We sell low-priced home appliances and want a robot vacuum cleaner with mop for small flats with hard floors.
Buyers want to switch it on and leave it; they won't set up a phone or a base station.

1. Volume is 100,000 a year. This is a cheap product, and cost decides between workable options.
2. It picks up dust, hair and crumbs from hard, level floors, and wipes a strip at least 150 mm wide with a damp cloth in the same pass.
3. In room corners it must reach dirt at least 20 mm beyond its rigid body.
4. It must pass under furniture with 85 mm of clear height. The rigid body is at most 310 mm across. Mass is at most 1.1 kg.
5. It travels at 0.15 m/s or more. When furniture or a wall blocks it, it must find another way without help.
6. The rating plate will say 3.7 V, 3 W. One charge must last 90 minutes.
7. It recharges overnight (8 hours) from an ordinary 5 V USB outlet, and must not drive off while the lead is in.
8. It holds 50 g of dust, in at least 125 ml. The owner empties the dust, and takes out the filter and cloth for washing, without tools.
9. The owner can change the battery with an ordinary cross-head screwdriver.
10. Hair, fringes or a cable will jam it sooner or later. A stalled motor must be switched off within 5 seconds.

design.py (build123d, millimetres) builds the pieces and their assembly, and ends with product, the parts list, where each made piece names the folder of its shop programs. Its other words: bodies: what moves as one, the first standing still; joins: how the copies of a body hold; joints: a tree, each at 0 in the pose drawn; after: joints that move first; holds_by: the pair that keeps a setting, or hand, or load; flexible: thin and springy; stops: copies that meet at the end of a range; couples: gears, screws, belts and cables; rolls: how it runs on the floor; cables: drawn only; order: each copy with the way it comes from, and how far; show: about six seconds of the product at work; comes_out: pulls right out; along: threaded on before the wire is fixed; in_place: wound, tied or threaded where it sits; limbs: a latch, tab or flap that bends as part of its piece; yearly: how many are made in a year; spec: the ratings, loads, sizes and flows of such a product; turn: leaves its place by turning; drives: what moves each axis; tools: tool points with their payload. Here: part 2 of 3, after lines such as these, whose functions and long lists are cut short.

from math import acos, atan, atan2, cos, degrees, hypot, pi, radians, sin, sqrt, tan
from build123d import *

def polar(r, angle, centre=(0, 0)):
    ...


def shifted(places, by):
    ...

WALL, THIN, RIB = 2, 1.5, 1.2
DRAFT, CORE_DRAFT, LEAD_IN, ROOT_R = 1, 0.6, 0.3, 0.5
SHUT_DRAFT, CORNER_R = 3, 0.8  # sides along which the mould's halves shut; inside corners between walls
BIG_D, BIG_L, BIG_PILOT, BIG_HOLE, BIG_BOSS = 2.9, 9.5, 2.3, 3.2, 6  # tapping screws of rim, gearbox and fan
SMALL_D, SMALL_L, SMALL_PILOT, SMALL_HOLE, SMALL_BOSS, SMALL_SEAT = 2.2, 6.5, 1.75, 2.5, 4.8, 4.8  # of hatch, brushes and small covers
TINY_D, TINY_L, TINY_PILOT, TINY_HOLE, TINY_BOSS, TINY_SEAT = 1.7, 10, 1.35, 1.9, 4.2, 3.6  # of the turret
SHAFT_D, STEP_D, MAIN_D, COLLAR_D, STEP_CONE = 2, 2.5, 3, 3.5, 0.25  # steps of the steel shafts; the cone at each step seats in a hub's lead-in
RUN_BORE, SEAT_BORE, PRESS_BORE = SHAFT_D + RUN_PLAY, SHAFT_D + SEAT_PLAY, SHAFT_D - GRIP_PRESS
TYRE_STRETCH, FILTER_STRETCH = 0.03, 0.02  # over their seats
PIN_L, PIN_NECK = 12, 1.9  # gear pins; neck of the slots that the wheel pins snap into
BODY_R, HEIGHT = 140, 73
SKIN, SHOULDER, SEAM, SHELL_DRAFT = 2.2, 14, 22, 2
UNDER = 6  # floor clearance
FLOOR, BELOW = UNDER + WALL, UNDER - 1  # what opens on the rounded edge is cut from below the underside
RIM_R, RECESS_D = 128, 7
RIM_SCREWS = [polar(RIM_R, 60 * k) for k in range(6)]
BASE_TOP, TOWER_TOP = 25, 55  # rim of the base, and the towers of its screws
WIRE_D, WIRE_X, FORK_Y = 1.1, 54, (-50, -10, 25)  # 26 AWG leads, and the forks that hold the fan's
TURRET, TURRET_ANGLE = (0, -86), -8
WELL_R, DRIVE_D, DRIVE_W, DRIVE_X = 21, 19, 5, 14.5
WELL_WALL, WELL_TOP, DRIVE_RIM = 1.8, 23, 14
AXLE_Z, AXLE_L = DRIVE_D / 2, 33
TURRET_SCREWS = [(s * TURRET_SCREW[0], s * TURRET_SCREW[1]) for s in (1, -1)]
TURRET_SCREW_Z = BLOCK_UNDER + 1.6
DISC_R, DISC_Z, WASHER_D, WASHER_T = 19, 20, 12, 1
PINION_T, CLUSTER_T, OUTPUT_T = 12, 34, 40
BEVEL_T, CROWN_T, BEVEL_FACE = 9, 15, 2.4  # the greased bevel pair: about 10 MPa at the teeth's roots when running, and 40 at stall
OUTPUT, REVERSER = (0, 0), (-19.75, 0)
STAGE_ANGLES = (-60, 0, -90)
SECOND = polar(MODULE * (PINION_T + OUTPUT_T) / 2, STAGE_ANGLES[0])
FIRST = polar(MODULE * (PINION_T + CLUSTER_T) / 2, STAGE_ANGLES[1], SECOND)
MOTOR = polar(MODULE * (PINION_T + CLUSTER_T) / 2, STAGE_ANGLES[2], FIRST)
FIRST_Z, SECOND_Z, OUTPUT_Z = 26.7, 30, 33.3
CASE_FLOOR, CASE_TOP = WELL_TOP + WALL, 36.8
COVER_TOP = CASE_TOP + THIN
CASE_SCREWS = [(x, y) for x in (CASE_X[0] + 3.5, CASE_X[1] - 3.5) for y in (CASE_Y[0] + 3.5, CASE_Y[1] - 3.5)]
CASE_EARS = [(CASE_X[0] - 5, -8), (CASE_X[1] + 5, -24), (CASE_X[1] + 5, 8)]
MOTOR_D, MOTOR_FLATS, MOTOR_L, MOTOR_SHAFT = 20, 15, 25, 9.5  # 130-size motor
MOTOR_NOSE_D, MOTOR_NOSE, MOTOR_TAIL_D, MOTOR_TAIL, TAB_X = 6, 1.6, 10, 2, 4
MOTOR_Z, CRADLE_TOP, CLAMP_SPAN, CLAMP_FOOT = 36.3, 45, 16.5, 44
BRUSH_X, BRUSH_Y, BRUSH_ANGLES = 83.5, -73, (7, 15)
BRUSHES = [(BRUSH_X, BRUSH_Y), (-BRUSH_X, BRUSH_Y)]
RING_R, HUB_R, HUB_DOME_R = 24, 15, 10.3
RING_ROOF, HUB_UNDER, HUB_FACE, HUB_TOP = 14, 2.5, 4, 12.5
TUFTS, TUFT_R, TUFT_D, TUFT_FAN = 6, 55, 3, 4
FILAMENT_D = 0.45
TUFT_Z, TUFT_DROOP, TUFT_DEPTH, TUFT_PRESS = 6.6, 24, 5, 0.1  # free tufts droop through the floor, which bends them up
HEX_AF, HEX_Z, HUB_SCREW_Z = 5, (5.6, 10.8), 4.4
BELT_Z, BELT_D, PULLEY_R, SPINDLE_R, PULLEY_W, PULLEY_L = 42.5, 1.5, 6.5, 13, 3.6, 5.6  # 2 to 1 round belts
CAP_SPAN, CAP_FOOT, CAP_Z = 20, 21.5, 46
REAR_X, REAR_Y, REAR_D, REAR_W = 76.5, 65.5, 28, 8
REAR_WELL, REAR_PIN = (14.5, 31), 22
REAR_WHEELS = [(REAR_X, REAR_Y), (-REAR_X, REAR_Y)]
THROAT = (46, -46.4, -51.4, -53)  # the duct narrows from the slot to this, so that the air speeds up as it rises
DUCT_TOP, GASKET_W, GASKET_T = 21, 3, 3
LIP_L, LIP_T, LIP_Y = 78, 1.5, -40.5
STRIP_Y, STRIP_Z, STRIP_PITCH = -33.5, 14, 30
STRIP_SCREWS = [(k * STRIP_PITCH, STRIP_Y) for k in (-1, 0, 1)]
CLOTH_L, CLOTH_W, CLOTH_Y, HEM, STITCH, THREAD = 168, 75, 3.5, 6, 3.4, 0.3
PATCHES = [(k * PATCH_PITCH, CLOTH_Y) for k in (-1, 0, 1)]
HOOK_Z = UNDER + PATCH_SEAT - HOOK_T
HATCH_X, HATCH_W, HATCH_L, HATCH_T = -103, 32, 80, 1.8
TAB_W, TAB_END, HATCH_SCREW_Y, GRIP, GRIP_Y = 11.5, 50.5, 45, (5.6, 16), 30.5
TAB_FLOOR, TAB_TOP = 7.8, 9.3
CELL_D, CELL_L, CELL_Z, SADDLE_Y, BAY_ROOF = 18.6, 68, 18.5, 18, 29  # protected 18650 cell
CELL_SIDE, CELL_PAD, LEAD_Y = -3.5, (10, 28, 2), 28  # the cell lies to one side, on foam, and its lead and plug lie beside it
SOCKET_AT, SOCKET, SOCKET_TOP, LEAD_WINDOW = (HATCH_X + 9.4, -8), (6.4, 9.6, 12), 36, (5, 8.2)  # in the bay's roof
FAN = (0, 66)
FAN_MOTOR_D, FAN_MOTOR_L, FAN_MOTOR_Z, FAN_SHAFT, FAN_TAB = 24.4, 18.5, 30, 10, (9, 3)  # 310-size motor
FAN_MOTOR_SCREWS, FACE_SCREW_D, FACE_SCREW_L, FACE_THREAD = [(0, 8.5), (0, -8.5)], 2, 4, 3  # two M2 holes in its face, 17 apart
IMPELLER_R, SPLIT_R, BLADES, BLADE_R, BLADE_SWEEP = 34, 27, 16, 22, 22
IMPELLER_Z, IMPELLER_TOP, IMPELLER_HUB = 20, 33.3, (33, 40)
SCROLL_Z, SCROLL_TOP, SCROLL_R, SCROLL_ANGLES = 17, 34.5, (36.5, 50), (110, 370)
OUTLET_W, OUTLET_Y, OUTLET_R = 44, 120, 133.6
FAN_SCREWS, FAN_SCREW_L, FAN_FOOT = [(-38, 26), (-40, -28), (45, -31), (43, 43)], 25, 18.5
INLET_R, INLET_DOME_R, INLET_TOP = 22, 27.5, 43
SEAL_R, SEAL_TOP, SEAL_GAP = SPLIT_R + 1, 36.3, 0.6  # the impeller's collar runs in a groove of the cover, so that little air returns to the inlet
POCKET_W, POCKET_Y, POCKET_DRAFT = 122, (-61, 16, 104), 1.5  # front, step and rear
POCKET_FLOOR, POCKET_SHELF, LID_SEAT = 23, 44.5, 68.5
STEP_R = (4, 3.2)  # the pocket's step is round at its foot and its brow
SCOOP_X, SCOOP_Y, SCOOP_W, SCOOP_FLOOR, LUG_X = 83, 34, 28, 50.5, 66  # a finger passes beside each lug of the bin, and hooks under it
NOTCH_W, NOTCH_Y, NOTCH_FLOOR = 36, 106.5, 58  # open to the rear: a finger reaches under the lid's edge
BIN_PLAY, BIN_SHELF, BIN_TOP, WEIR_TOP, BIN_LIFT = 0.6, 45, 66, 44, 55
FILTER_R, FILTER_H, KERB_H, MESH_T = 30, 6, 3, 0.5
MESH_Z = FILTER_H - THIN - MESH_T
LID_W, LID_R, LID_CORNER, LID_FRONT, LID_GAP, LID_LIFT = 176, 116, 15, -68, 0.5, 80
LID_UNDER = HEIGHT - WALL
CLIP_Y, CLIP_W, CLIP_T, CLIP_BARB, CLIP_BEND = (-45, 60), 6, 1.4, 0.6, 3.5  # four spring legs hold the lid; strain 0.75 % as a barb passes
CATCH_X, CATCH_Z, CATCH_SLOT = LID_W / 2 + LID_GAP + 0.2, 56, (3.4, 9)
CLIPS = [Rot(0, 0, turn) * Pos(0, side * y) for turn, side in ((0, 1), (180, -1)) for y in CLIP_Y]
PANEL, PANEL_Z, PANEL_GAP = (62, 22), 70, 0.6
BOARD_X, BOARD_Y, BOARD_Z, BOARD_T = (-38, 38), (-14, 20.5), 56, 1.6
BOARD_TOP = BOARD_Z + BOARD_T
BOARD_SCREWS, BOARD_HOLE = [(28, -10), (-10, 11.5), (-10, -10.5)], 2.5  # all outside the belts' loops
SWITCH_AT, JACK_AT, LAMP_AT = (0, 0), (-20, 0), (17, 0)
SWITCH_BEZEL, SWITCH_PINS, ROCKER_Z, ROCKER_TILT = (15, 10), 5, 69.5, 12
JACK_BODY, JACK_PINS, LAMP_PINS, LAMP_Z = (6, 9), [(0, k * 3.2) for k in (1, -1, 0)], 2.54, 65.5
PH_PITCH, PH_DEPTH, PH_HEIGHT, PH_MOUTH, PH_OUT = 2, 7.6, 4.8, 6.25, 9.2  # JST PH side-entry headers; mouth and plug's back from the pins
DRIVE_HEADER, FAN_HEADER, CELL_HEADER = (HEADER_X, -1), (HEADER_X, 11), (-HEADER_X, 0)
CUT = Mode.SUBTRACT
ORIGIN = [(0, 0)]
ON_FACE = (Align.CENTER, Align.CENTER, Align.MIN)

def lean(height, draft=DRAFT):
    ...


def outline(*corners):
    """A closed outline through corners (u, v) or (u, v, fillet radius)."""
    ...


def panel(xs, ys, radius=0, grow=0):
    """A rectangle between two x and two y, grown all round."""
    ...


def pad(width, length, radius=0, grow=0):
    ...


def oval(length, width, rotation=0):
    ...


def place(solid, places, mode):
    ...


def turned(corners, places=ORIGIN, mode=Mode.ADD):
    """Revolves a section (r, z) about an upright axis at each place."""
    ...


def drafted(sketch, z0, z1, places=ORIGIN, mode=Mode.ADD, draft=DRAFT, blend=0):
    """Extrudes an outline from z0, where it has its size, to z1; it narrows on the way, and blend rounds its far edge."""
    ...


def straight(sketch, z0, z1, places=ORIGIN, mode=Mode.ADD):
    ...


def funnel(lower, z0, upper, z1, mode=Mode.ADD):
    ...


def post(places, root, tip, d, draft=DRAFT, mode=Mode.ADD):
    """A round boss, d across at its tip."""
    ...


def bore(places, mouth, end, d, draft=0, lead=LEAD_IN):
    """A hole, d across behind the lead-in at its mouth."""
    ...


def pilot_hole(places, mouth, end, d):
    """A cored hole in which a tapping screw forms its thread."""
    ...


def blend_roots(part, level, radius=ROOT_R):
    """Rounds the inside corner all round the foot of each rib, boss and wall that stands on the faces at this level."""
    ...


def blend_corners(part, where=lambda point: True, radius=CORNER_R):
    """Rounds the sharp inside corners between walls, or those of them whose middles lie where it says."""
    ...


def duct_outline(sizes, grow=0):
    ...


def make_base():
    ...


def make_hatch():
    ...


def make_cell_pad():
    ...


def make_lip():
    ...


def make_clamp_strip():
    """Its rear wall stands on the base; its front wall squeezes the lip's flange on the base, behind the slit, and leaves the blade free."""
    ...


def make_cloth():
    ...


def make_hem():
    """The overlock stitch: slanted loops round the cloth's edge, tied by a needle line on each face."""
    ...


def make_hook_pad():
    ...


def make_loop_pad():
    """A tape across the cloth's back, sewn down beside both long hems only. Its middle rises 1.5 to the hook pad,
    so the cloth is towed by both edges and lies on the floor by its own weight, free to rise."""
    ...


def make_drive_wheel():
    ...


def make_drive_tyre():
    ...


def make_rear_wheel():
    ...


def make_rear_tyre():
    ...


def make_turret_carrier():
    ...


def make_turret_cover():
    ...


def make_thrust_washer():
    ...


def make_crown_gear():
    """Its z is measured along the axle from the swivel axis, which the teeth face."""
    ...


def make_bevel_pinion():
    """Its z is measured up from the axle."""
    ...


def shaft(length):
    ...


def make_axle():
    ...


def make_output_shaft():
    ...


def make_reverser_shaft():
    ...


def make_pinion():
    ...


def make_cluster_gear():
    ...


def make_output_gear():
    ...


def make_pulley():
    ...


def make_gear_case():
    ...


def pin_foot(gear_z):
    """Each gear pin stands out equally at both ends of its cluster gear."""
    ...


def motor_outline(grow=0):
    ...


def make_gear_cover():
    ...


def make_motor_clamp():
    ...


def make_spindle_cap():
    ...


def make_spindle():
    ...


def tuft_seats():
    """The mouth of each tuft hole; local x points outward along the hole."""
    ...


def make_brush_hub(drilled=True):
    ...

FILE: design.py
def make_tuft():
    """A bundle of nylon filaments, bent as the floor bends it; it stands in the first hole of a hub."""
    seat, pitch = tuft_seats()[0], FILAMENT_D + 0.05
    with BuildPart() as tuft:
        with Locations(seat * Pos(0.5, 0, 0) * Rot(0, -90, 0)):
            Cylinder(TUFT_D / 2 + 0.05, TUFT_DEPTH, align=ON_FACE)
        middle = pitch + FILAMENT_D / 2 - TUFT_PRESS
        bend_r = (TUFT_Z - middle) / (1 - cos(radians(TUFT_DROOP)))
        for row, count in ((-1, 5), (0, 4), (1, 5)):
            radius = bend_r - row * pitch
            flat = (bend_r * sin(radians(TUFT_DROOP)), middle + row * pitch)
            on_bend = lambda angle: (flat[0] - radius * sin(radians(angle)), flat[1] + radius * (1 - cos(radians(angle))))
            for k in range(count):
                across = k - (count - 1) / 2
                fan = Pos(HUB_R, across * pitch) * Rot(0, 0, TUFT_FAN * (across / 2 + row / 8))
                with BuildLine(Plane.XZ, mode=Mode.PRIVATE) as path:
                    ThreePointArc(on_bend(TUFT_DROOP), on_bend(TUFT_DROOP / 2), flat)
                    Line(flat, (TUFT_R - HUB_R - 0.7 * ((k + row) % 3), flat[1]))
                line = path.wire()
                with BuildSketch(Plane(line @ 0, z_dir=line % 0), mode=Mode.PRIVATE) as section:
                    Circle(FILAMENT_D / 2)
                add(fan * sweep(section.sketch, line, mode=Mode.PRIVATE))
    return tuft.part


def belt_run(pulley, brush):
    start = (TURRET[0] + pulley[0], TURRET[1] + pulley[1])
    span = (brush[0] - start[0], brush[1] - start[1])
    return Pos(*start, BELT_Z) * Rot(0, 0, degrees(atan2(span[1], span[0]))), hypot(*span)


def belt(distance):
    angle, far = degrees(acos((PULLEY_R - SPINDLE_R) / distance)), (distance, 0)
    with BuildPart() as part:
        with BuildLine() as path:
            for side in (1, -1):
                Line(polar(PULLEY_R, side * angle), polar(SPINDLE_R, side * angle, far))
            ThreePointArc(*[polar(PULLEY_R, a) for a in (angle, 180, -angle)])
            ThreePointArc(*[polar(SPINDLE_R, a, far) for a in (angle, 0, -angle)])
        line = path.wire()
        with BuildSketch(Plane(line @ 0, z_dir=line % 0)):
            Circle(BELT_D / 2)
        sweep(path=line)
    return part.part


# ---- Fan

def scroll_outline(grow=0):
    """The inside of the scroll: a spiral of three arcs from the tongue, and the nozzle that ends over the grille."""
    spiral = [polar(SCROLL_R[0] + (SCROLL_R[1] - SCROLL_R[0]) * k / 6, SCROLL_ANGLES[0] + (SCROLL_ANGLES[1] - SCROLL_ANGLES[0]) * k / 6) for k in range(7)]
    half = OUTLET_W / 2
    end, port = sqrt(OUTLET_R ** 2 - half ** 2) - FAN[1], OUTLET_Y - FAN[1] - 2
    with BuildSketch() as sketch:
        with BuildLine():
            arc = ThreePointArc(*spiral[:3])
            for k in (2, 4):
                arc = TangentArc(spiral[k], spiral[k + 2], tangent=arc % 1)
            Line(spiral[-1], (half, end))
            ThreePointArc((half, end), (0, OUTLET_R - FAN[1]), (-half, end))
            Polyline((-half, end), (-half, port), spiral[0])
        make_face()
        for corner, radius in ((spiral[0], 3), (spiral[-1], 20), ((half, end), 2), ((-half, end), 2), ((-half, port), 6)):
            fillet(sketch.vertices().sort_by_distance((*corner, 0))[0], radius)
        if grow:
            offset(amount=grow)
    return sketch.sketch


def fan_flange():
    with BuildSketch() as sketch:
        add(scroll_outline(THIN))
        for x, y in FAN_SCREWS:
            angle = degrees(atan2(y, x))
            with Locations(Pos(*polar(-3, angle, (x, y))) * Rot(0, 0, angle)):
                SlotOverall(14, 8)
    return sketch.sketch


def outlet_port():
    with BuildSketch() as sketch:
        add(panel((-OUTLET_W / 2 + 1.5, OUTLET_W / 2 - 1.5), (OUTLET_Y - FAN[1] + 0.5, BODY_R)))
        with Locations((0, -FAN[1])):
            Circle(OUTLET_R - 0.8, mode=Mode.INTERSECT)
    return sketch.sketch


def make_scroll():
    floor, cup = SCROLL_Z + THIN, FAN_MOTOR_D / 2 + 0.1
    with BuildPart() as scroll:
        straight(fan_flange(), SCROLL_TOP - THIN, SCROLL_TOP)
        drafted(scroll_outline(THIN), SCROLL_TOP - THIN, SCROLL_Z, blend=1.2)
        post(FAN_SCREWS, SCROLL_TOP - THIN, FAN_FOOT, BIG_BOSS, CORE_DRAFT)
        drafted(scroll_outline(), SCROLL_TOP, floor, mode=CUT, blend=ROOT_R)
        turned([(0, floor), (cup + THIN + 0.2, floor), (cup + THIN, FAN_MOTOR_Z + THIN, 1.8), (0, FAN_MOTOR_Z + THIN)])
        for level in (floor, SCROLL_TOP - THIN):
            blend_roots(scroll, level)
        bore(ORIGIN, SCROLL_Z, FAN_MOTOR_Z, 2 * cup + 2 * lean(FAN_MOTOR_Z - SCROLL_Z, CORE_DRAFT), CORE_DRAFT, 0.5)
        bore(ORIGIN, FAN_MOTOR_Z, FAN_MOTOR_Z + THIN, MOTOR_NOSE_D + 0.15)
        bore(FAN_MOTOR_SCREWS, FAN_MOTOR_Z, FAN_MOTOR_Z + THIN, FACE_SCREW_D + 0.3, lead=0)
        straight(outlet_port(), SCROLL_Z, floor, mode=CUT)
        bore(FAN_SCREWS, SCROLL_TOP, FAN_FOOT, BIG_HOLE + 0.3, CORE_DRAFT)
    return scroll.part


def make_fan_cover():
    top, grille, under = SCROLL_TOP + THIN, INLET_TOP - THIN, IMPELLER_TOP + SEAL_GAP
    inner, outer, groove = SEAL_R - SEAL_GAP, SEAL_R + RIB + SEAL_GAP, SEAL_TOP + SEAL_GAP
    with BuildPart() as cover:
        straight(fan_flange(), SCROLL_TOP, top)
        straight(scroll_outline(-0.2), SCROLL_TOP, under)  # pilot in the scroll
        turned([(0, top), (outer + THIN + 0.1, top), (outer + THIN, groove + THIN, 1), (INLET_DOME_R + 0.7, groove + THIN, ROOT_R), (INLET_DOME_R + 0.5, INLET_TOP, 1), (0, INLET_TOP)])
        turned([(0, under), (inner - RIB, under), (inner - RIB - 0.15, grille), (0, grille)], mode=CUT)
        turned([(inner - 0.05, under), (outer + 0.05, under), (outer, groove), (inner, groove)], mode=CUT)
        with BuildSketch(Plane.XY.offset(grille)):
            for radius, mode in ((INLET_R, Mode.ADD), (14.5, CUT), (13, Mode.ADD), (5, CUT)):
                Circle(radius, mode=mode)
            for angle in (0, 60, 120):
                Rectangle(3 * INLET_R, THIN, rotation=angle, mode=CUT)
        extrude(amount=THIN, mode=CUT)
        bore(FAN_SCREWS, top, SCROLL_TOP, BIG_HOLE, lead=0)
        for level in (top, grille):
            blend_roots(cover, level)
    return cover.part


def blade_outline(thickness):
    """A blade that is curved backward for a fan turning anticlockwise."""
    with BuildSketch() as sketch:
        with BuildLine():
            ThreePointArc(polar(BLADE_R, 0), polar((BLADE_R + IMPELLER_R) / 2, -0.6 * BLADE_SWEEP), polar(IMPELLER_R - 0.9, -BLADE_SWEEP))
            offset(amount=thickness / 2)
        make_face()
    return sketch.sketch


def impeller_split():
    """The pyramid between disc and ring, on which the two halves of the mould meet."""
    with BuildSketch() as sketch:
        RegularPolygon(SPLIT_R + 0.3, BLADES, major_radius=False)
    with BuildPart() as split:
        drafted(sketch.sketch, IMPELLER_TOP + 1, IMPELLER_Z - 1, draft=3)
    return split.part


def make_impeller():
    low, high = IMPELLER_HUB
    with BuildPart() as inner:
        drafted(blade_outline(1.8), IMPELLER_Z + 0.5, IMPELLER_TOP - 0.3, draft=CORE_DRAFT)
        add(impeller_split(), mode=Mode.INTERSECT)
    with BuildPart() as outer:
        drafted(blade_outline(1.2), IMPELLER_TOP - 0.3, IMPELLER_Z + 0.5, draft=CORE_DRAFT)
        add(impeller_split(), mode=CUT)
        add(inner.part)
    with BuildPart() as impeller:
        turned([(0, low), (2.6, low), (2.7, low + 2.3), (14.3, low + 0.6, 2), (18.5, IMPELLER_Z, 2), (SPLIT_R - 0.7, IMPELLER_Z), (SPLIT_R - 0.7, IMPELLER_Z + RIB),
                (19.4, IMPELLER_Z + RIB, 1), (15.3, low + 1.6, 3), (2.7, low + 3.6, 1), (2.6, high), (0, high)])
        turned([(SEAL_R, IMPELLER_TOP - RIB), (IMPELLER_R, IMPELLER_TOP - RIB), (IMPELLER_R, IMPELLER_TOP), (SEAL_R + RIB, IMPELLER_TOP, LEAD_IN),
                (SEAL_R + RIB - 0.05, SEAL_TOP), (SEAL_R + 0.05, SEAL_TOP), (SEAL_R, IMPELLER_TOP)])
        place(outer.part, [Rot(0, 0, 360 * k / BLADES) for k in range(BLADES)], Mode.ADD)
        bore(ORIGIN, low, high, PRESS_BORE)
    return impeller.part


def make_duct_gasket():
    with BuildPart() as gasket:
        straight(duct_outline(THROAT, GASKET_W) - duct_outline(THROAT, -0.2), 0, GASKET_T)
    return gasket.part


def make_fan_gasket():
    with BuildPart() as gasket:
        Cylinder(INLET_DOME_R - 0.5, GASKET_T, align=ON_FACE)
        Cylinder(INLET_R + 0.5, GASKET_T, align=ON_FACE, mode=CUT)
    return gasket.part


# ---- Shell, lid and bin

def lid_outline(grow=0):
    with BuildSketch() as sketch:
        add(panel((-LID_W / 2 - grow, LID_W / 2 + grow), (LID_FRONT - grow, BODY_R)))
        Circle(LID_R + grow, mode=Mode.INTERSECT)
        fillet(sketch.vertices().filter_by(lambda v: abs(v.X) > LID_W / 4), LID_CORNER + grow)
    return sketch.sketch


def pocket(grow, top, deep, shelf, blend, mode=Mode.ADD):
    """The stepped tub that the shell's pocket and the bin share: deep at the front, shallow over the fan."""
    foot_r, brow_r, step = STEP_R[0] + grow, STEP_R[1] - grow, POCKET_Y[1] + grow
    step_at = lambda z: step - lean(LID_SEAT - z, POCKET_DRAFT)
    grow += lean(top - LID_SEAT, POCKET_DRAFT) * (1 if top > LID_SEAT else -1)
    half, front, rear = POCKET_W / 2 + grow, POCKET_Y[0] - grow, POCKET_Y[2] + grow
    side_view = outline((-BODY_R, top + 1), (-BODY_R, deep), (step_at(deep), deep, foot_r), (step_at(shelf), shelf, brow_r), (BODY_R, shelf), (BODY_R, top + 1))
    with BuildPart(mode=Mode.PRIVATE) as tub:
        drafted(outline((-half, front, 12 + grow), (half, front, 12 + grow), (half, rear, 24 + grow), (-half, rear, 24 + grow)), top, deep - 1, draft=POCKET_DRAFT)
        extrude(Plane.YZ * side_view, BODY_R, both=True, mode=Mode.INTERSECT)
        fillet(tub.faces().sort_by(Axis.Z)[0].edges().sort_by(Axis.Y)[0], blend)  # runs on all round the bottom, and over the step
    add(tub.part, mode=mode)


def shell_section(inset, bottom):
    radius = BODY_R - inset
    return [(0, bottom), (radius + lean(SEAM - bottom, SHELL_DRAFT), bottom), (radius - lean(HEIGHT - inset - SEAM, SHELL_DRAFT), HEIGHT - inset, SHOULDER - inset), (0, HEIGHT - inset)]


def catch_outline(grow=0):
    return panel((CATCH_X - CATCH_SLOT[0], CATCH_X), (-CATCH_SLOT[1] / 2, CATCH_SLOT[1] / 2), 0.8, grow)


def make_shell():
    inner_top, seat_under = HEIGHT - SKIN, LID_SEAT - SKIN
    scoop = lambda grow: panel((-SCOOP_X, SCOOP_X), (SCOOP_Y - SCOOP_W / 2, SCOOP_Y + SCOOP_W / 2), 6, grow)
    notch = lambda grow: panel((-NOTCH_W / 2, NOTCH_W / 2), (NOTCH_Y, BODY_R + 10), 6, grow)
    with BuildPart() as notch_wall:
        drafted(notch(SKIN), HEIGHT, NOTCH_FLOOR - SKIN, blend=1.2)
        turned(shell_section(SKIN / 2, SEAM), mode=Mode.INTERSECT)
    with BuildPart() as bosses:
        post(RIM_SCREWS, HEIGHT, TOWER_TOP, BIG_BOSS, CORE_DRAFT)
        drafted(panel((RIM_R + 2, BODY_R), (-0.7, 0.7)), HEIGHT, TOWER_TOP + 3, [Rot(0, 0, 60 * k) for k in range(6)], draft=CORE_DRAFT)
        turned(shell_section(SKIN / 2, SEAM), mode=Mode.INTERSECT)
    with BuildPart() as shell:
        turned(shell_section(0, SEAM))
        fillet(shell.edges().filter_by(GeomType.CIRCLE).sort_by(Axis.Z)[0], 1.2)
        turned(shell_section(SKIN, SEAM - 1), mode=CUT)
        add(bosses.part)
        pilot_hole(RIM_SCREWS, TOWER_TOP, HEIGHT - 3, BIG_PILOT)
        # walls of control panel, lid recess and bin pocket
        drafted(oval(PANEL[0] + 2 * SKIN, PANEL[1] + 2 * SKIN), inner_top, PANEL_Z - SKIN, [(TURRET[0], TURRET[1] - 1)], draft=10)
        drafted(lid_outline(LID_GAP + SKIN), inner_top, seat_under)
        pocket(SKIN, seat_under, POCKET_FLOOR - SKIN, POCKET_SHELF - SKIN, 2.5)
        drafted(scoop(SKIN), seat_under, SCOOP_FLOOR - SKIN, draft=POCKET_DRAFT, blend=3)
        blend_corners(shell, lambda p: abs(p.X) < SCOOP_X and abs(p.Y - SCOOP_Y) < SCOOP_W and p.Z < seat_under - 1)
        drafted(catch_outline(1.3), seat_under, CATCH_Z, CLIPS, draft=CORE_DRAFT)
        blend_roots(shell, seat_under)
        blend_roots(shell, inner_top)
        add(notch_wall.part)
        drafted(lid_outline(LID_GAP), HEIGHT, LID_SEAT, mode=CUT, blend=0.4)
        drafted(notch(0), HEIGHT, NOTCH_FLOOR, mode=CUT, blend=1)
        pocket(0, LID_SEAT, POCKET_FLOOR, POCKET_SHELF, 0.8, CUT)
        drafted(scoop(0), LID_SEAT, SCOOP_FLOOR, mode=CUT, draft=POCKET_DRAFT, blend=1.5)
        drafted(catch_outline(), HEIGHT, CATCH_Z, CLIPS, CUT, CORE_DRAFT)  # the lid's barbs catch under these slots
        straight(duct_outline(THROAT, GASKET_W + 0.6), POCKET_FLOOR - SKIN, POCKET_FLOOR, mode=CUT)
        bore([FAN], POCKET_SHELF, POCKET_SHELF - SKIN, 2 * INLET_DOME_R + 3, lead=0)
        # control panel
        drafted(oval(*PANEL), HEIGHT, PANEL_Z, [(TURRET[0], TURRET[1] - 1)], CUT, 20, CORNER_R)
        straight(pad(*SWITCH_BEZEL, 0.5, PANEL_GAP), PANEL_Z - SKIN, PANEL_Z, shifted([SWITCH_AT], TURRET), CUT)
        straight(pad(*JACK_BODY, 0.5, PANEL_GAP), PANEL_Z - SKIN, PANEL_Z, shifted([JACK_AT], TURRET), CUT)
        bore(shifted([LAMP_AT], TURRET), PANEL_Z - SKIN, PANEL_Z, 3 + 2 * PANEL_GAP)
    return shell.part


def clip_section():
    """Corners (x, z) of a spring leg, from the inside of the lid's rim round to its outside. The barb holds by a 45 degree ramp, and goes in by one of 30."""
    edge, catch, play = LID_W / 2, CATCH_X - lean(HEIGHT - CATCH_Z, CORE_DRAFT), 0.3
    barb, land = catch + CLIP_BARB, CATCH_Z - CLIP_BARB
    foot = land - 0.4 - 1 / tan(radians(30))
    return [(edge - CLIP_T, LID_SEAT), (catch - play - 1.1, foot), (barb - 1, foot), (barb, land - 0.4), (barb, land), (catch - play, CATCH_Z + play), (edge, LID_SEAT)]


def clip_taper():
    """The wedge between a spring leg's two sides."""
    top, foot = CLIP_W / 2 + lean(HEIGHT - LID_SEAT, SHUT_DRAFT), CLIP_W / 2 - lean(LID_SEAT - SCOOP_FLOOR, SHUT_DRAFT)
    with BuildPart() as wedge:
        extrude(Plane.YZ * outline((-foot, SCOOP_FLOOR), (foot, SCOOP_FLOOR), (top, HEIGHT), (-top, HEIGHT)), LID_W, both=True)
    return wedge.part


def make_lid():
    with BuildPart() as clip:
        extrude(Plane.XZ * outline(*clip_section()), CLIP_W, both=True)
        add(clip_taper(), mode=Mode.INTERSECT)
    with BuildPart() as lid:
        drafted(lid_outline(), LID_SEAT, HEIGHT, blend=0.6)
        drafted(lid_outline(-CLIP_T), LID_SEAT, LID_UNDER, mode=CUT, blend=ROOT_R)
        drafted(pad(POCKET_W - 30, 1.3), LID_UNDER, BIN_TOP + THIN, [(0, y) for y in (-45, 20, 85)])  # these hold the bin down
        blend_roots(lid, LID_UNDER)
        place(clip.part, CLIPS, Mode.ADD)
        drafted(pad(NOTCH_W - 6, 16), LID_SEAT, LID_UNDER, [(0, LID_R)], CUT)  # a finger gets under the edge here
    return lid.part


def bin_mouth(grow):
    grow -= BIN_PLAY + lean(LID_SEAT - BIN_TOP, POCKET_DRAFT)
    half, front, rear = POCKET_W / 2 + grow, POCKET_Y[0] - grow, POCKET_Y[2] + grow
    return outline((-half, front, 12 + grow), (half, front, 12 + grow), (half, rear, 24 + grow), (-half, rear, 24 + grow))


def make_bin():
    floor, shelf = POCKET_FLOOR + THIN, BIN_SHELF + THIN
    with BuildPart() as dust_bin:
        pocket(-BIN_PLAY, BIN_TOP, POCKET_FLOOR, BIN_SHELF, 1.8)
        straight(pad(2 * LUG_X, 16, 2), BIN_TOP - WALL, BIN_TOP, [(0, SCOOP_Y)])  # finger lugs
        pocket(-BIN_PLAY - THIN, BIN_TOP, floor, shelf, 0.6, CUT)
        drafted(duct_outline(THROAT, THIN), floor, WEIR_TOP, draft=CORE_DRAFT)  # the riser, which also keeps the dust from falling back
        funnel(duct_outline(THROAT), POCKET_FLOOR, duct_outline(THROAT, -lean(WEIR_TOP - POCKET_FLOOR, CORE_DRAFT)), WEIR_TOP, CUT)
        kerb, seat = shelf + KERB_H, shelf + 0.7  # the filter is stretched over the kerb; the fan's gasket bears under the seat
        turned([(0, shelf), (FILTER_R, shelf), (FILTER_R, kerb - 1), (FILTER_R - 0.9, kerb), (FILTER_R - 1.7, kerb), (FILTER_R - 1.8, seat, ROOT_R), (0, seat)], [FAN])
        bore([FAN], seat, BIN_SHELF, 2 * INLET_R, lead=0)
        blend_roots(dust_bin, floor, CORNER_R)
        blend_roots(dust_bin, shelf, LEAD_IN)
    return dust_bin.part


def make_bin_cover():
    with BuildPart() as cover:
        straight(bin_mouth(0), BIN_TOP, BIN_TOP + THIN)
        straight(bin_mouth(-THIN - 0.2) - bin_mouth(-THIN - 1.4), BIN_TOP, BIN_TOP - 3)
        straight(pad(30, 1.4), BIN_TOP + THIN, BIN_TOP + THIN + 3, [(0, SCOOP_Y)])  # grip
        for level in (BIN_TOP, BIN_TOP + THIN):
            blend_roots(cover, level, 0.3)
    return cover.part


def make_filter_frame():
    inner, top = (1 - FILTER_STRETCH) * FILTER_R, FILTER_H
    with BuildPart() as frame:
        turned([(inner + LEAD_IN, 0), (FILTER_R + 2, 0), (FILTER_R + 2.1, top), (FILTER_R - 3, top), (FILTER_R - 3, top - THIN), (inner - 0.1, top - THIN), (inner, LEAD_IN)])
        straight(pad(2 * FILTER_R - 4, THIN), top - THIN, top, [Rot(0, 0, a) for a in (0, 60, 120)])
        place(make_filter_mesh(), [(0, 0, MESH_Z)], CUT)  # it is moulded over the mesh
    return frame.part


def make_filter_mesh():
    with BuildPart() as mesh:
        Cylinder(FILTER_R + 0.8, MESH_T, align=ON_FACE)
    return mesh.part


# ---- Board and bought parts

def header_pins(at, ways):
    return [(at[0], at[1] + (k - (ways - 1) / 2) * PH_PITCH) for k in range(ways)]


def pin_pair(at, pitch):
    return [(at[0] + s * pitch / 2, at[1]) for s in (-1, 1)]


BOARD_LEADS = {"SW1": (pin_pair(SWITCH_AT, SWITCH_PINS), 1.5), "J1": (shifted(JACK_PINS, JACK_AT), 1.3), "D1": (pin_pair(LAMP_AT, LAMP_PINS), 0.9),
               "BT1": (header_pins(CELL_HEADER, 3), 0.8), "J3": (header_pins(DRIVE_HEADER, 2), 0.8), "J4": (header_pins(FAN_HEADER, 2), 0.8)}


def make_board():
    with BuildPart() as board:
        straight(panel(BOARD_X, BOARD_Y), 0, BOARD_T)
        for places, d in [(BOARD_SCREWS, BOARD_HOLE), *BOARD_LEADS.values()]:
            bore(places, 0, BOARD_T, d, lead=0)
    return board.part


def legs(places, d):
    post(places, 0, -BOARD_T - 1.4, d, 0)


def make_switch_body():
    top, pivot = PANEL_Z + 0.5 - BOARD_TOP, ROCKER_Z - BOARD_TOP
    with BuildPart() as body:
        straight(pad(13.5, 8.5), 0, top - 1.5)
        straight(pad(*SWITCH_BEZEL, 0.5), top - 1.5, top)
        straight(pad(12, 6.8), pivot - 2 - 5 * sin(radians(ROCKER_TILT)) + 2 * (1 - cos(radians(ROCKER_TILT))), top, mode=CUT)
        with Locations((0, 0, pivot)):
            Cylinder(0.65, 8.2, rotation=(90, 0, 0), mode=CUT)
        legs(pin_pair((0, 0), SWITCH_PINS), 1.3)
    return body.part


def make_switch_rocker():
    with BuildPart() as rocker:
        extrude(Plane.XZ * outline((-5, -2), (5, -2), (5, 2.4, 0.4), (0, 1.7, 8), (-5, 2.4, 0.4)), 3.3, both=True)
        Cylinder(0.6, 8, rotation=(90, 0, 0))
    return rocker.part


def make_jack():
    """Takes a 3.5 x 1.35 mm barrel plug."""
    top = PANEL_Z - BOARD_TOP
    with BuildPart() as jack:
        straight(pad(*JACK_BODY, 0.5), 0, top)
        bore(ORIGIN, top, top - 9.5, 3.8)
        post(ORIGIN, top - 9.5, top - 1.5, 1.3, 0)
        legs(JACK_PINS, 1.1)
    return jack.part


def make_lamp():
    flange = LAMP_Z - BOARD_TOP
    with BuildPart() as lamp:
        turned([(0, 0), (2, 0), (2, flange + 1), (1.5, flange + 1), (1.5, flange + 5.2, 1.4), (0, flange + 5.2)])
        legs(pin_pair((0, 0), LAMP_PINS), 0.7)
    return lamp.part


def plug_body(ways, grow=0, mode=Mode.ADD):
    """JST PH housing with its key on top; it is pushed in along -x."""
    half = (ways - 1) * PH_PITCH / 2 + 1.35
    straight(panel((0.6, PH_OUT), (-half - grow, half + grow)), 0.7 - grow, 3.9 + grow, mode=mode)
    straight(panel((1.5, PH_OUT), (-0.6 - grow, 0.6 + grow)), 3.9, PH_HEIGHT, mode=mode)


def header(ways):
    half = (ways - 1) * PH_PITCH / 2 + 1.95
    with BuildPart() as part:
        straight(panel((PH_MOUTH - PH_DEPTH, PH_MOUTH), (-half, half)), 0, PH_HEIGHT)
        plug_body(ways, -0.02, CUT)
        legs(header_pins((0, 0), ways), 0.6)
    return part.part


def make_cell_socket():
    """PH wire-to-wire socket; it takes the plug as a header does."""
    thick, wide, long = SOCKET
    with BuildPart() as socket:
        straight(panel((PH_MOUTH - long, PH_MOUTH), (-wide / 2, wide / 2)), (PH_HEIGHT - thick) / 2, (PH_HEIGHT + thick) / 2)
        plug_body(3, -0.02, CUT)
    return socket.part


def plug(ways):
    half = (ways - 1) * PH_PITCH / 2 + 1.9
    with BuildPart() as part:
        plug_body(ways)
        straight(panel((PH_OUT - 1.2, PH_OUT), (-half, half)), 0.3, PH_HEIGHT)
    return part.part


def make_drive_motor():
    """The mounting face is z = 0, and the shaft points to -z."""
    with BuildPart() as motor:
        straight(motor_outline(), 0, MOTOR_L)
        post(ORIGIN, 0, -MOTOR_NOSE, MOTOR_NOSE_D, 0)
        post(ORIGIN, MOTOR_L, MOTOR_L + MOTOR_TAIL, MOTOR_TAIL_D, 0)
        straight(pad(1.8, 5), MOTOR_L - 3, MOTOR_L - 2.6, [(s * TAB_X, -MOTOR_FLATS / 2) for s in (1, -1)])
        bore(ORIGIN, -MOTOR_NOSE, MOTOR_L + 1, SHAFT_D + 0.05, lead=0)
    return motor.part

def make_fan_motor():
    """The mounting face is z = 0, and the shaft points to +z."""
    with BuildPart() as motor:
        turned([(0, -FAN_MOTOR_L), (FAN_MOTOR_D / 2, -FAN_MOTOR_L), (FAN_MOTOR_D / 2, 0, 0.6), (MOTOR_NOSE_D / 2, 0), (MOTOR_NOSE_D / 2, MOTOR_NOSE), (0, MOTOR_NOSE)])
        straight(pad(0.4, 1.8), -FAN_MOTOR_L, -FAN_MOTOR_L - 2.2, [(FAN_TAB[0], s * FAN_TAB[1]) for s in (1, -1)])
        bore(ORIGIN, MOTOR_NOSE, 1 - FAN_MOTOR_L, SHAFT_D + 0.05, lead=0)
        bore(FAN_MOTOR_SCREWS, 0, -FACE_THREAD - 0.5, FACE_SCREW_D, lead=0)
    return motor.part


def make_cell():
    with BuildPart() as cell:
        turned([(0, -CELL_L / 2), (CELL_D / 2, -CELL_L / 2, 0.8), (CELL_D / 2, CELL_L / 2, 0.8), (0, CELL_L / 2)])
    return cell.part


def tapping_screw(d, length):
    return pan_screw(d, length, 1.9 * d, 0.83 * d, 0.8 * d, 0.2 * d)


def pan_screw(d, length, head_d, head_h, point_l, point_d):
    """Pan head with a cross recess."""
    with BuildPart() as screw:
        turned([(0, -length), (point_d / 2, -length), (d / 2, point_l - length), (d / 2, 0), (head_d / 2, 0), (head_d / 2, head_h, 0.45 * d), (0, head_h)])
        cross = outline((-0.52 * d, head_h), (0.52 * d, head_h), (0.15 * d, 0.25 * d), (-0.15 * d, 0.25 * d))
        for plane in (Plane.XZ, Plane.YZ):
            extrude(plane * cross, 0.11 * d, both=True, mode=CUT)
    return screw.part


# ---- Assembly

def meshed(angle, count, toward, other_count):
    """The angle at which a gear stands, if it meshes with one that stands at angle; toward is the direction from that one to it."""
    return toward + 180 + 180 / other_count - (angle - toward) * count / other_count


SECOND_ANGLE = meshed(0, OUTPUT_T, STAGE_ANGLES[0], PINION_T)
FIRST_ANGLE = meshed(SECOND_ANGLE, CLUSTER_T, STAGE_ANGLES[1], PINION_T)
MOTOR_ANGLE = meshed(FIRST_ANGLE, CLUSTER_T, STAGE_ANGLES[2], PINION_T)
REVERSER_ANGLE = meshed(0, OUTPUT_T, 180, OUTPUT_T)

if __name__ == "__main__":
    gearbox, fan = Pos(*TURRET), Pos(*FAN)
    turret = gearbox * Rot(0, 0, TURRET_ANGLE)
    along_x, from_below = Rot(0, 90, 0), Rot(180, 0, 0)
    axle = turret * Pos(0, 0, AXLE_Z) * along_x
    brushes = [Pos(*at) * Rot(0, 0, angle) for at, angle in zip(BRUSHES, BRUSH_ANGLES)]
    rear_axles = [Pos(*at, REAR_D / 2) * along_x for at in REAR_WHEELS]
    on_board = gearbox * Pos(0, 0, BOARD_TOP)
    in_bay = Pos(*SOCKET_AT, SOCKET_TOP - SOCKET[2] + PH_MOUTH) * along_x * Pos(0, 0, -PH_HEIGHT / 2)
    (left_run, left_span), (right_run, right_span) = belt_run(OUTPUT, BRUSHES[0]), belt_run(REVERSER, BRUSHES[1])
    big, long, small, tiny = tapping_screw(BIG_D, BIG_L), tapping_screw(BIG_D, FAN_SCREW_L), tapping_screw(SMALL_D, SMALL_L), tapping_screw(TINY_D, TINY_L)
    cluster, output_gear, pulley, pin, rear_pin = make_cluster_gear(), make_output_gear(), make_pulley(), shaft(PIN_L), shaft(REAR_PIN)
    drive_wheel, drive_tyre, rear_wheel, rear_tyre = make_drive_wheel(), make_drive_tyre(), make_rear_wheel(), make_rear_tyre()
    spindle, cap, hub, tuft = make_spindle(), make_spindle_cap(), make_brush_hub(), make_tuft()
    hook_pad, loop_pad, face_screw = make_hook_pad(), make_loop_pad(), pan_screw(FACE_SCREW_D, FACE_SCREW_L, 4, 1.6, 0.25, 1.5)
    motor_header, motor_plug, cell_plug = header(2), plug(2), plug(3)
    assembly = Compound(children=[
        Location((0, 0, 0)) * make_base(),  # Base-1
        Location((0, 0, 0)) * make_shell(),  # Shell-1
        *[Pos(*at, TOWER_TOP - WALL) * from_below * big for at in RIM_SCREWS],  # Rim screw
        Location((0, 0, 0)) * make_lid(),  # Lid-1
        Location((0, 0, 0)) * make_bin(),  # Bin-1
        Location((0, 0, 0)) * make_bin_cover(),  # Bin cover-1
        fan * Pos(0, 0, BIN_SHELF + THIN) * make_filter_frame(),  # Filter frame-1
        fan * Pos(0, 0, BIN_SHELF + THIN + MESH_Z) * make_filter_mesh(),  # Filter mesh-1
        Pos(0, 0, DUCT_TOP) * make_duct_gasket(),  # Duct gasket-1
        fan * Pos(0, 0, INLET_TOP) * make_fan_gasket(),  # Fan gasket-1
        fan * make_scroll(),  # Scroll-1
        fan * make_fan_cover(),  # Fan cover-1
        fan * make_impeller(),  # Impeller-1
        fan * Pos(0, 0, FAN_MOTOR_Z) * make_fan_motor(),  # Fan motor-1
        fan * Pos(0, 0, FAN_MOTOR_Z - FAN_MOTOR_L + 1.1) * shaft(FAN_MOTOR_L + FAN_SHAFT - 1.1),  # Fan motor rotor-1
        *[fan * Pos(*at, FAN_MOTOR_Z + THIN) * face_screw for at in FAN_MOTOR_SCREWS],  # Fan motor screw
        *[fan * Pos(*at, SCROLL_TOP + THIN) * long for at in FAN_SCREWS],  # Fan screw
        turret * make_turret_carrier(),  # Turret carrier-1
        turret * make_turret_cover(),  # Turret cover-1
        *[turret * Pos(*at, TURRET_SCREW_Z) * from_below * tiny for at in TURRET_SCREWS],  # Turret screw
        turret * Pos(0, 0, WELL_TOP - WASHER_T) * make_thrust_washer(),  # Thrust washer-1
        axle * make_axle(),  # Axle-1
        axle * make_crown_gear(),  # Crown gear-1
        *[axle * Pos(0, 0, s * DRIVE_X) * drive_wheel for s in (1, -1)],  # Drive wheel
        *[axle * Pos(0, 0, s * DRIVE_X) * drive_tyre for s in (1, -1)],  # Drive tyre
        gearbox * make_gear_case(),  # Gear case-1
        gearbox * make_gear_cover(),  # Gear cover-1
        *[gearbox * Pos(*at, COVER_TOP) * small for at in CASE_SCREWS],  # Case screw
        *[gearbox * Pos(*at, CASE_FLOOR) * big for at in CASE_EARS],  # Gearbox screw
        gearbox * Pos(*MOTOR, MOTOR_Z) * make_drive_motor(),  # Drive motor-1
        gearbox * Pos(*MOTOR, MOTOR_Z - MOTOR_SHAFT) * shaft(MOTOR_SHAFT + MOTOR_L + 0.9),  # Drive motor rotor-1
        gearbox * Pos(*MOTOR) * make_motor_clamp(),  # Motor clamp-1
        *[gearbox * Pos(MOTOR[0] + s * CLAMP_SPAN, MOTOR[1], CLAMP_FOOT + THIN) * small for s in (1, -1)],  # Clamp screw
        gearbox * Pos(*MOTOR, FIRST_Z - 0.3) * Rot(0, 0, MOTOR_ANGLE) * make_pinion(),  # Pinion-1
        turret * Pos(0, 0, AXLE_Z) * make_bevel_pinion(),  # Bevel pinion-1
        gearbox * Pos(*FIRST, FIRST_Z) * Rot(0, 0, FIRST_ANGLE) * cluster,  # Cluster gear-1
        gearbox * Pos(*SECOND, SECOND_Z) * Rot(0, 0, SECOND_ANGLE) * cluster,  # Cluster gear-2
        *[gearbox * Pos(*at, pin_foot(z)) * pin for at, z in ((FIRST, FIRST_Z), (SECOND, SECOND_Z))],  # Gear pin
        gearbox * Pos(*OUTPUT, OUTPUT_Z) * output_gear,  # Output gear-1
        gearbox * Pos(*REVERSER, OUTPUT_Z) * Rot(0, 0, REVERSER_ANGLE) * output_gear,  # Output gear-2
        gearbox * Pos(*OUTPUT) * make_output_shaft(),  # Output shaft-1
        gearbox * Pos(*REVERSER) * make_reverser_shaft(),  # Reverser shaft-1
        *[gearbox * Pos(*at, BELT_Z) * pulley for at in (OUTPUT, REVERSER)],  # Pulley
        left_run * belt(left_span),  # Long belt-1
        right_run * belt(right_span),  # Short belt-1
        *[at * spindle for at in brushes],  # Spindle
        *[Pos(*at) * Rot(0, 0, 90) * cap for at in BRUSHES],  # Spindle cap
        *[Pos(x, y + s * CAP_SPAN, CAP_FOOT + THIN) * small for x, y in BRUSHES for s in (1, -1)],  # Cap screw
        *[at * hub for at in brushes],  # Brush hub
        *[at * Rot(0, 0, 360 * k / TUFTS) * tuft for at in brushes for k in range(TUFTS)],  # Tuft
        *[at * Pos(0, 0, HUB_SCREW_Z) * from_below * small for at in brushes],  # Brush screw
        *[at * rear_wheel for at in rear_axles],  # Rear wheel
        *[at * rear_tyre for at in rear_axles],  # Rear tyre
        *[at * Pos(0, 0, -REAR_PIN / 2) * rear_pin for at in rear_axles],  # Wheel pin
        Pos(0, LIP_Y) * make_lip(),  # Lip-1
        Location((0, 0, 0)) * make_clamp_strip(),  # Clamp strip-1
        *[Pos(*at, STRIP_Z + THIN) * small for at in STRIP_SCREWS],  # Strip screw
        *[Pos(*at, HOOK_Z) * hook_pad for at in PATCHES],  # Hook pad
        *[Pos(*at) * loop_pad for at in PATCHES],  # Loop pad
        Pos(0, CLOTH_Y) * make_cloth(),  # Cloth-1
        Pos(0, CLOTH_Y) * make_hem(),  # Hem thread-1
        Pos(HATCH_X + CELL_SIDE, 0, CELL_Z) * Rot(90, 0, 0) * make_cell(),  # Cell-1
        Pos(HATCH_X + CELL_SIDE, 0, UNDER + HATCH_T) * make_cell_pad(),  # Cell pad-1
        in_bay * make_cell_socket(),  # Cell socket-1
        Pos(HATCH_X, 0) * make_hatch(),  # Hatch-1
        Pos(HATCH_X, HATCH_SCREW_Y, TAB_FLOOR) * Rot(180, 0, 45) * small,  # Hatch screw-1
        gearbox * Pos(0, 0, BOARD_Z) * make_board(),  # Board-1
        *[on_board * Pos(*at) * small for at in BOARD_SCREWS],  # Board screw
        on_board * Pos(*SWITCH_AT) * make_switch_body(),  # Switch-1
        gearbox * Pos(*SWITCH_AT, ROCKER_Z) * Rot(0, -ROCKER_TILT, 0) * make_switch_rocker(),  # Switch rocker-1
        on_board * Pos(*JACK_AT) * make_jack(),  # Charging jack-1
        on_board * Pos(*LAMP_AT) * make_lamp(),  # Lamp-1
        *[on_board * Pos(*at) * motor_header for at in (DRIVE_HEADER, FAN_HEADER)],  # Motor header
        *[on_board * Pos(*at) * motor_plug for at in (DRIVE_HEADER, FAN_HEADER)],  # Motor plug
        on_board * Pos(*CELL_HEADER) * Rot(0, 0, 180) * header(3),  # Cell header-1
        *[at * cell_plug for at in (on_board * Pos(*CELL_HEADER) * Rot(0, 0, 180), in_bay)],  # Cell plug
    ])


# ---- Product

def copies(name, first, last=None):
    """Copies 1 to first, or first to last."""
    return [f"{name}-{k}" for k in (range(first, last + 1) if last else range(1, first + 1))]


def made(name, material, finish, **more):
    return {name: {"folder": name.lower().replace(" ", "_"), "material": material, "finish": finish, **more}}


def put(names, way, travel=30):
    return {"put": [names] if isinstance(names, str) else names, "from": list(way), "travel": travel}


def group(name, first, *steps):
    return {"group": name, "steps": [{"put": [first] if isinstance(first, str) else first}, *steps]}


def hinge(name, moves, at, axis=(0, 0, 1), on="frame", **more):
    return {"name": name, "type": "hinge", "on": on, "moves": moves, "at": list(at), "axis": list(axis), **more}


def in_gearbox(at, z):
    return TURRET[0] + at[0], TURRET[1] + at[1], z


def lead(colours, *way):
    """Wires side by side; each point of the way is (place, heading, step from one wire to the next)."""
    return [{"d": WIRE_D, "finish": f"{colour} plastic",
             "through": [["frame", list(Vector(at) + Vector(step) * (k - (len(colours) - 1) / 2)), list(Vector(heading).normalized())] for at, heading, step in way]}
            for k, colour in enumerate(colours)]


def plug_back(header_at):
    return in_gearbox((header_at[0] + (PH_OUT if header_at[0] > 0 else -PH_OUT), header_at[1]), BOARD_TOP + PH_HEIGHT / 2)


UP, DOWN, RIGHT, LEFT, FORWARD, BACK = (0, 0, 1), (0, 0, -1), (1, 0, 0), (-1, 0, 0), (0, -1, 0), (0, 1, 0)
AXLE_WAY = (*polar(1, TURRET_ANGLE), 0)
AXLE_BACK = (*polar(-1, TURRET_ANGLE), 0)
TUFT_WAYS = [(*polar(cos(radians(TUFT_DROOP)), angle + 360 * k / TUFTS), -sin(radians(TUFT_DROOP))) for angle in BRUSH_ANGLES for k in range(TUFTS)]
LEAD_Z, FLOOR_LEAD_Z = BOARD_TOP + PH_HEIGHT / 2, FLOOR + 1.5
CLIP_ROOTS = {f"{hand} {end} clip": (side, (LID_W - CLIP_T) / 2, y) for hand, side in (("left", 1), ("right", -1)) for end, y in zip(("front", "rear"), CLIP_Y)}
CLIPS_BENT = dict.fromkeys(CLIP_ROOTS, CLIP_BEND)
CELL_WIRES = ("red", "black", "white")
GLOSS, BLACK, WHITE = "#08080b plastic", "black plastic", "white plastic"
DRIVE_MOTOR = "130 brushed DC motor 3.7 V 1.4 W, 8000 rpm under load, knurled shaft"
FAN_MOTOR = "310 brushed DC motor 3.7 V 1.6 W, 9000 rpm unloaded, knurled shaft"
FASTENER = "hook-and-loop tape 32 wide, self-adhesive hook side, sew-on loop side"
SWITCH = "KCD11 rocker switch 3 A, board mounting"
screws = lambda d, length, *names: {name: {"bought": f"TAPPING {d}x{length}"} for name in names}

product = {
    "name": "Robot vacuum cleaner with mop",
    "yearly": 100000,
    "pieces": {
        **made("Base", "ABS", GLOSS), **made("Shell", "ABS", GLOSS), **made("Lid", "ABS", GLOSS), **made("Hatch", "ABS", GLOSS),
        **made("Bin", "PS", "clear"), **made("Bin cover", "PP", "grey plastic"), **made("Filter frame", "TPE", "grey rubber"), **made("Filter mesh", "fabric", "white fabric"),
        **made("Duct gasket", "foam", "dark grey foam"), **made("Fan gasket", "foam", "dark grey foam"), **made("Cell pad", "foam", "dark grey foam"),  # soft polyurethane: 3.5 kPa when squeezed by a third
        **made("Scroll", "ABS", BLACK), **made("Fan cover", "ABS", BLACK), **made("Impeller", "PP", WHITE),
        **made("Turret carrier", "acetal (POM)", "#2c2c30 plastic"), **made("Turret cover", "ABS", GLOSS), **made("Thrust washer", "acetal (POM)", WHITE),
        **made("Axle", "cold-heading steel C10C", "nickel"), **made("Output shaft", "cold-heading steel C10C", "nickel"), **made("Reverser shaft", "cold-heading steel C10C", "nickel"),
        **made("Crown gear", "PA6", WHITE), **made("Bevel pinion", "acetal (POM)", WHITE),
        **made("Pinion", "acetal (POM)", WHITE), **made("Cluster gear", "PA6", WHITE), **made("Output gear", "acetal (POM)", WHITE),
        **made("Drive wheel", "acetal (POM)", BLACK), **made("Drive tyre", "rubber NR", "#3c3e46 rubber"),
        **made("Rear wheel", "acetal (POM)", BLACK), **made("Rear tyre", "rubber NR", "#34353b rubber"),
        **made("Gear case", "PA6", BLACK), **made("Gear cover", "PA6", BLACK), **made("Motor clamp", "ABS", BLACK),
        **made("Pulley", "acetal (POM)", WHITE), **made("Spindle", "acetal (POM)", WHITE), **made("Spindle cap", "PA6", BLACK), **made("Brush hub", "PP", "#101018 plastic"),
        **made("Lip", "TPE", "black rubber"), **made("Clamp strip", "ABS", BLACK), **made("Cloth", "fabric", "#00a9d2 fabric"), **made("Board", "FR4", "yellow plastic"),
        "Tuft": {"bought": "bundle of nylon brush filament, folded round its anchor wire", "material": "PA6", "finish": BLACK, "flexible": True, "grams": 0.15},
        "Hem thread": {"bought": "polyester overlock sewing thread", "material": "fabric", "finish": "#8ef0f6 fabric", "grams": 0.3},
        "Hook pad": {"bought": FASTENER, "material": "fabric", "finish": "black fabric", "grams": 0.4},
        "Loop pad": {"bought": FASTENER, "material": "fabric", "finish": "white fabric", "grams": 0.6},
        "Long belt": {"bought": "round rubber drive belt 1.5 x 215", "material": "rubber NBR", "finish": "black rubber", "grams": 0.5},
        "Short belt": {"bought": "round rubber drive belt 1.5 x 180", "material": "rubber NBR", "finish": "black rubber", "grams": 0.4},
        "Drive motor": {"bought": DRIVE_MOTOR, "finish": "zinc steel", "grams": 16}, "Drive motor rotor": {"bought": DRIVE_MOTOR, "finish": "steel", "grams": 0.9},
        "Fan motor": {"bought": FAN_MOTOR, "finish": "zinc steel", "grams": 29,
                      "threads": [{"male": False, "d": FACE_SCREW_D, "pitch": 0.4, "from": [*at, 0], "to": [*at, -FACE_THREAD]} for at in FAN_MOTOR_SCREWS]},
        "Fan motor rotor": {"bought": FAN_MOTOR, "finish": "steel", "grams": 0.7},
        "Cell": {"bought": "18650 lithium-ion battery 3.7 V 1800 mAh with protection circuit, NTC thermistor and PH lead", "finish": "#8f5fb0 plastic", "grams": 44},
        "Switch": {"bought": SWITCH, "finish": BLACK, "grams": 1.6}, "Switch rocker": {"bought": SWITCH, "finish": "red plastic", "grams": 0.3},
        "Charging jack": {"bought": "DC jack 3.5 x 1.35, upright, with break contact, 5 V 2 A", "finish": BLACK, "grams": 0.9},
        "Lamp": {"bought": "red 3 mm LED on an 8 mm spacer", "finish": "red plastic", "grams": 0.2},
        "Motor header": {"bought": "JST S2B-PH-K header 2 A", "finish": WHITE, "grams": 0.2}, "Motor plug": {"bought": "JST PHR-2 plug 2 A", "finish": WHITE, "grams": 0.15},
        "Cell header": {"bought": "JST S3B-PH-K header 2 A", "finish": WHITE, "grams": 0.3}, "Cell plug": {"bought": "JST PHR-3 plug 2 A", "finish": WHITE, "grams": 0.2},
        "Cell socket": {"bought": "PH 2.0 wire-to-wire socket, 3-way, 2 A", "finish": WHITE, "grams": 0.5},
        "Gear pin": {"bought": f"ISO2338 {SHAFT_D}x{PIN_L}"}, "Wheel pin": {"bought": f"ISO2338 {SHAFT_D}x{REAR_PIN}"},
        **screws(BIG_D, BIG_L, "Rim screw", "Gearbox screw"), **screws(BIG_D, FAN_SCREW_L, "Fan screw"), **screws(TINY_D, TINY_L, "Turret screw"),
        **screws(SMALL_D, SMALL_L, "Case screw", "Clamp screw", "Cap screw", "Strip screw", "Hatch screw", "Board screw"),
        "Fan motor screw": {"bought": f"ISO7045 M{FACE_SCREW_D}x{FACE_SCREW_L}"},  # with a thread-locking patch
        "Brush screw": {"bought": f"TAPPING {SMALL_D}x{SMALL_L}", "finish": "blackened steel"},  # the hexagon takes the torque, and the formed thread locks itself
    },
    "bodies": {
        "frame": ["Base-1"],
        "turret": ["Turret carrier-1", "Turret cover-1", *copies("Turret screw", 2), "Thrust washer-1"],
        "axle": ["Axle-1", "Crown gear-1", *copies("Drive wheel", 2), *copies("Drive tyre", 2)],
        "output": ["Output shaft-1", "Bevel pinion-1", "Output gear-1", "Pulley-1"],
        "reverser": ["Reverser shaft-1", "Output gear-2", "Pulley-2"],
        "second cluster": ["Cluster gear-2"], "first cluster": ["Cluster gear-1"], "rotor": ["Drive motor rotor-1", "Pinion-1"],
        "left brush": ["Spindle-1", "Brush hub-1", "Brush screw-1", *copies("Tuft", TUFTS)],
        "right brush": ["Spindle-2", "Brush hub-2", "Brush screw-2", *copies("Tuft", TUFTS + 1, 2 * TUFTS)],
        "fan": ["Fan motor rotor-1", "Impeller-1"],
        "left wheel": ["Rear wheel-1", "Rear tyre-1"], "right wheel": ["Rear wheel-2", "Rear tyre-2"],
        "lid": ["Lid-1"], "bin": ["Bin-1", "Bin cover-1", "Filter frame-1", "Filter mesh-1"], "rocker": ["Switch rocker-1"],
    },
    "joins": [
        ["Crown gear-1", "Axle-1", "press"], ["Pinion-1", "Drive motor rotor-1", "press"], ["Impeller-1", "Fan motor rotor-1", "press"],
        *[[name, "Output shaft-1", "press"] for name in ("Bevel pinion-1", "Output gear-1", "Pulley-1")],
        *[[name, "Reverser shaft-1", "press"] for name in ("Output gear-2", "Pulley-2")],
        *[join for k in (1, 2) for join in (
            [f"Drive wheel-{k}", "Axle-1", "press"], [f"Drive tyre-{k}", f"Drive wheel-{k}", "press"], [f"Rear tyre-{k}", f"Rear wheel-{k}", "press"],
            [f"Wheel pin-{k}", "Base-1", "snap"], [f"Gear pin-{k}", "Gear case-1", "press"])],
        *[[f"Tuft-{k + 1}", f"Brush hub-{k // TUFTS + 1}", "press"] for k in range(2 * TUFTS)],  # each tuft's anchor wire bites into its hole
        *[join for k in (1, 2, 3) for join in ([f"Hook pad-{k}", "Base-1", "glue"], [f"Loop pad-{k}", "Cloth-1", "sew"])], ["Hem thread-1", "Cloth-1", "sew"],
        ["Duct gasket-1", "Base-1", "glue"], ["Fan gasket-1", "Fan cover-1", "glue"], ["Cell pad-1", "Hatch-1", "glue"], ["Cell socket-1", "Base-1", "glue"],
        ["Filter frame-1", "Filter mesh-1", "overmould"], ["Filter frame-1", "Bin-1", "press"], ["Bin cover-1", "Bin-1", "rests"],
        *[[name, "Board-1", "solder"] for name in ("Switch-1", "Charging jack-1", "Lamp-1", "Cell header-1", *copies("Motor header", 2))],
        # The plugs hold by their contacts and a friction lock
        *[[f"Motor plug-{k}", f"Motor header-{k}", "press"] for k in (1, 2)], ["Cell plug-1", "Cell header-1", "press"], ["Cell plug-2", "Cell socket-1", "press"],
    ],
    "joints": [
        # The turret swivels on the greased drive shaft, and the two form a differential: while the tyres keep the turret straight, the shaft turns in it and
        # the wheels roll; when they slip, the shaft takes the turret round with 15 mN m. The friction in the neck helps it; only the thrust washer resists, with 7 at most.
        hinge("drive shaft", "output", (*TURRET, OUTPUT_Z)),
        hinge("swivel", "turret", (*TURRET, WELL_TOP), on="output"),
        hinge("drive wheels", "axle", (*TURRET, AXLE_Z), AXLE_WAY, on="turret"),
        hinge("reverser", "reverser", in_gearbox(REVERSER, OUTPUT_Z)),
        hinge("second cluster", "second cluster", in_gearbox(SECOND, SECOND_Z)),
        hinge("first cluster", "first cluster", in_gearbox(FIRST, FIRST_Z)),
        hinge("drive rotor", "rotor", in_gearbox(MOTOR, MOTOR_Z)),
        hinge("left brush", "left brush", (*BRUSHES[0], RING_ROOF)),
        hinge("right brush", "right brush", (*BRUSHES[1], RING_ROOF)),
        hinge("fan", "fan", (*FAN, FAN_MOTOR_Z)),
        hinge("left wheel", "left wheel", (*REAR_WHEELS[0], REAR_D / 2), RIGHT),
        hinge("right wheel", "right wheel", (*REAR_WHEELS[1], REAR_D / 2), RIGHT),
        hinge("switch", "rocker", in_gearbox(SWITCH_AT, ROCKER_Z), BACK, range=[0, 2 * ROCKER_TILT], holds_by=["Switch rocker-1", "Switch-1"]),
        # Lid and bin are lifted right out by hand. On its seat four clips hold the lid with 16 N, and let go when its rear edge is lifted with 7; its ribs hold the bin on the gaskets, which push back with 4 N.
        {"name": "lid", "type": "slide", "on": "frame", "moves": "lid", "at": [0, 0, LID_SEAT], "axis": UP, "range": [0, LID_LIFT], "comes_out": True, "holds_by": "hand", "after": CLIPS_BENT},
        {"name": "bin", "type": "slide", "on": "frame", "moves": "bin", "at": [0, 0, BIN_SHELF], "axis": UP, "range": [0, BIN_LIFT], "comes_out": True, "holds_by": "hand", "after": {**CLIPS_BENT, "lid": LID_LIFT}},
    ],
    "limbs": [{"name": name, "of": "Lid-1", "box": [[x * side - 3, y - CLIP_W, SCOOP_FLOOR], [x * side + 3, y + CLIP_W, LID_SEAT - 0.1]],
               "at": [x * side, y, LID_SEAT], "axis": [0, side, 0], "range": [0, CLIP_BEND]} for name, (side, x, y) in CLIP_ROOTS.items()],
    "stops": [{"joint": "lid", "at": 0, "between": ["Lid-1", "Shell-1"]}, {"joint": "bin", "at": 0, "between": ["Bin-1", "Shell-1"]}],
    "couples": [
        {"follows": "drive wheels", "drive": "swivel", "ratio": BEVEL_T / CROWN_T, "between": ["Crown gear-1", "Bevel pinion-1"]},
        {"follows": "reverser", "drive": "drive shaft", "ratio": -1, "between": ["Output gear-2", "Output gear-1"]},
        {"follows": "second cluster", "drive": "drive shaft", "ratio": -OUTPUT_T / PINION_T, "between": ["Cluster gear-2", "Output gear-1"]},
        {"follows": "first cluster", "drive": "second cluster", "ratio": -CLUSTER_T / PINION_T, "between": ["Cluster gear-1", "Cluster gear-2"]},
        {"follows": "drive rotor", "drive": "first cluster", "ratio": -CLUSTER_T / PINION_T, "between": ["Pinion-1", "Cluster gear-1"]},
        {"follows": "left brush", "drive": "drive shaft", "between": ["Spindle-1", "Pulley-1"], "belt": "Long belt-1"},
        {"follows": "right brush", "drive": "reverser", "between": ["Spindle-2", "Pulley-2"], "belt": "Short belt-1"},
    ],
    "rolls": {"along": FORWARD, "wheels": [["drive wheels", "Drive tyre-1"], ["left wheel", "Rear tyre-1"], ["right wheel", "Rear tyre-2"]], "driven_by": "drive wheels"},
    # The drive motor gives 0.8 mN m running and 3 stalled, through 26.8 to 1 and three meshes of 90 %; wheels, swivel and brushes follow its shaft.
    # Wheels and brushes ask 12 mN m of that shaft at 0.18 m/s, and the damp cloth (0.3 N on the floor, 0.25 N of drag) 1.6 more; the robot needs 0.55 N of the 2 N that its tyres pull with.
    # The fan motor gives 1.4 mN m at about 6000 rpm: 1.9 l/s of air at 160 Pa, which is 3.7 m/s at the slot and 7 m/s all the way up the bin's riser.
    "drives": [
        {"joint": "drive shaft", "by": ["Drive motor-1", "Drive motor rotor-1"], "rated": 0.015, "peak": 0.058, "speed": 1790},
        {"joint": "fan", "by": ["Fan motor-1", "Fan motor rotor-1"], "rated": 0.0014, "peak": 0.004, "speed": 36000},
    ],
    "tools": [{"on": "Bin-1", "at": [0, -15, 35], "payload_kg": 0.05}],  # a full bin of dust
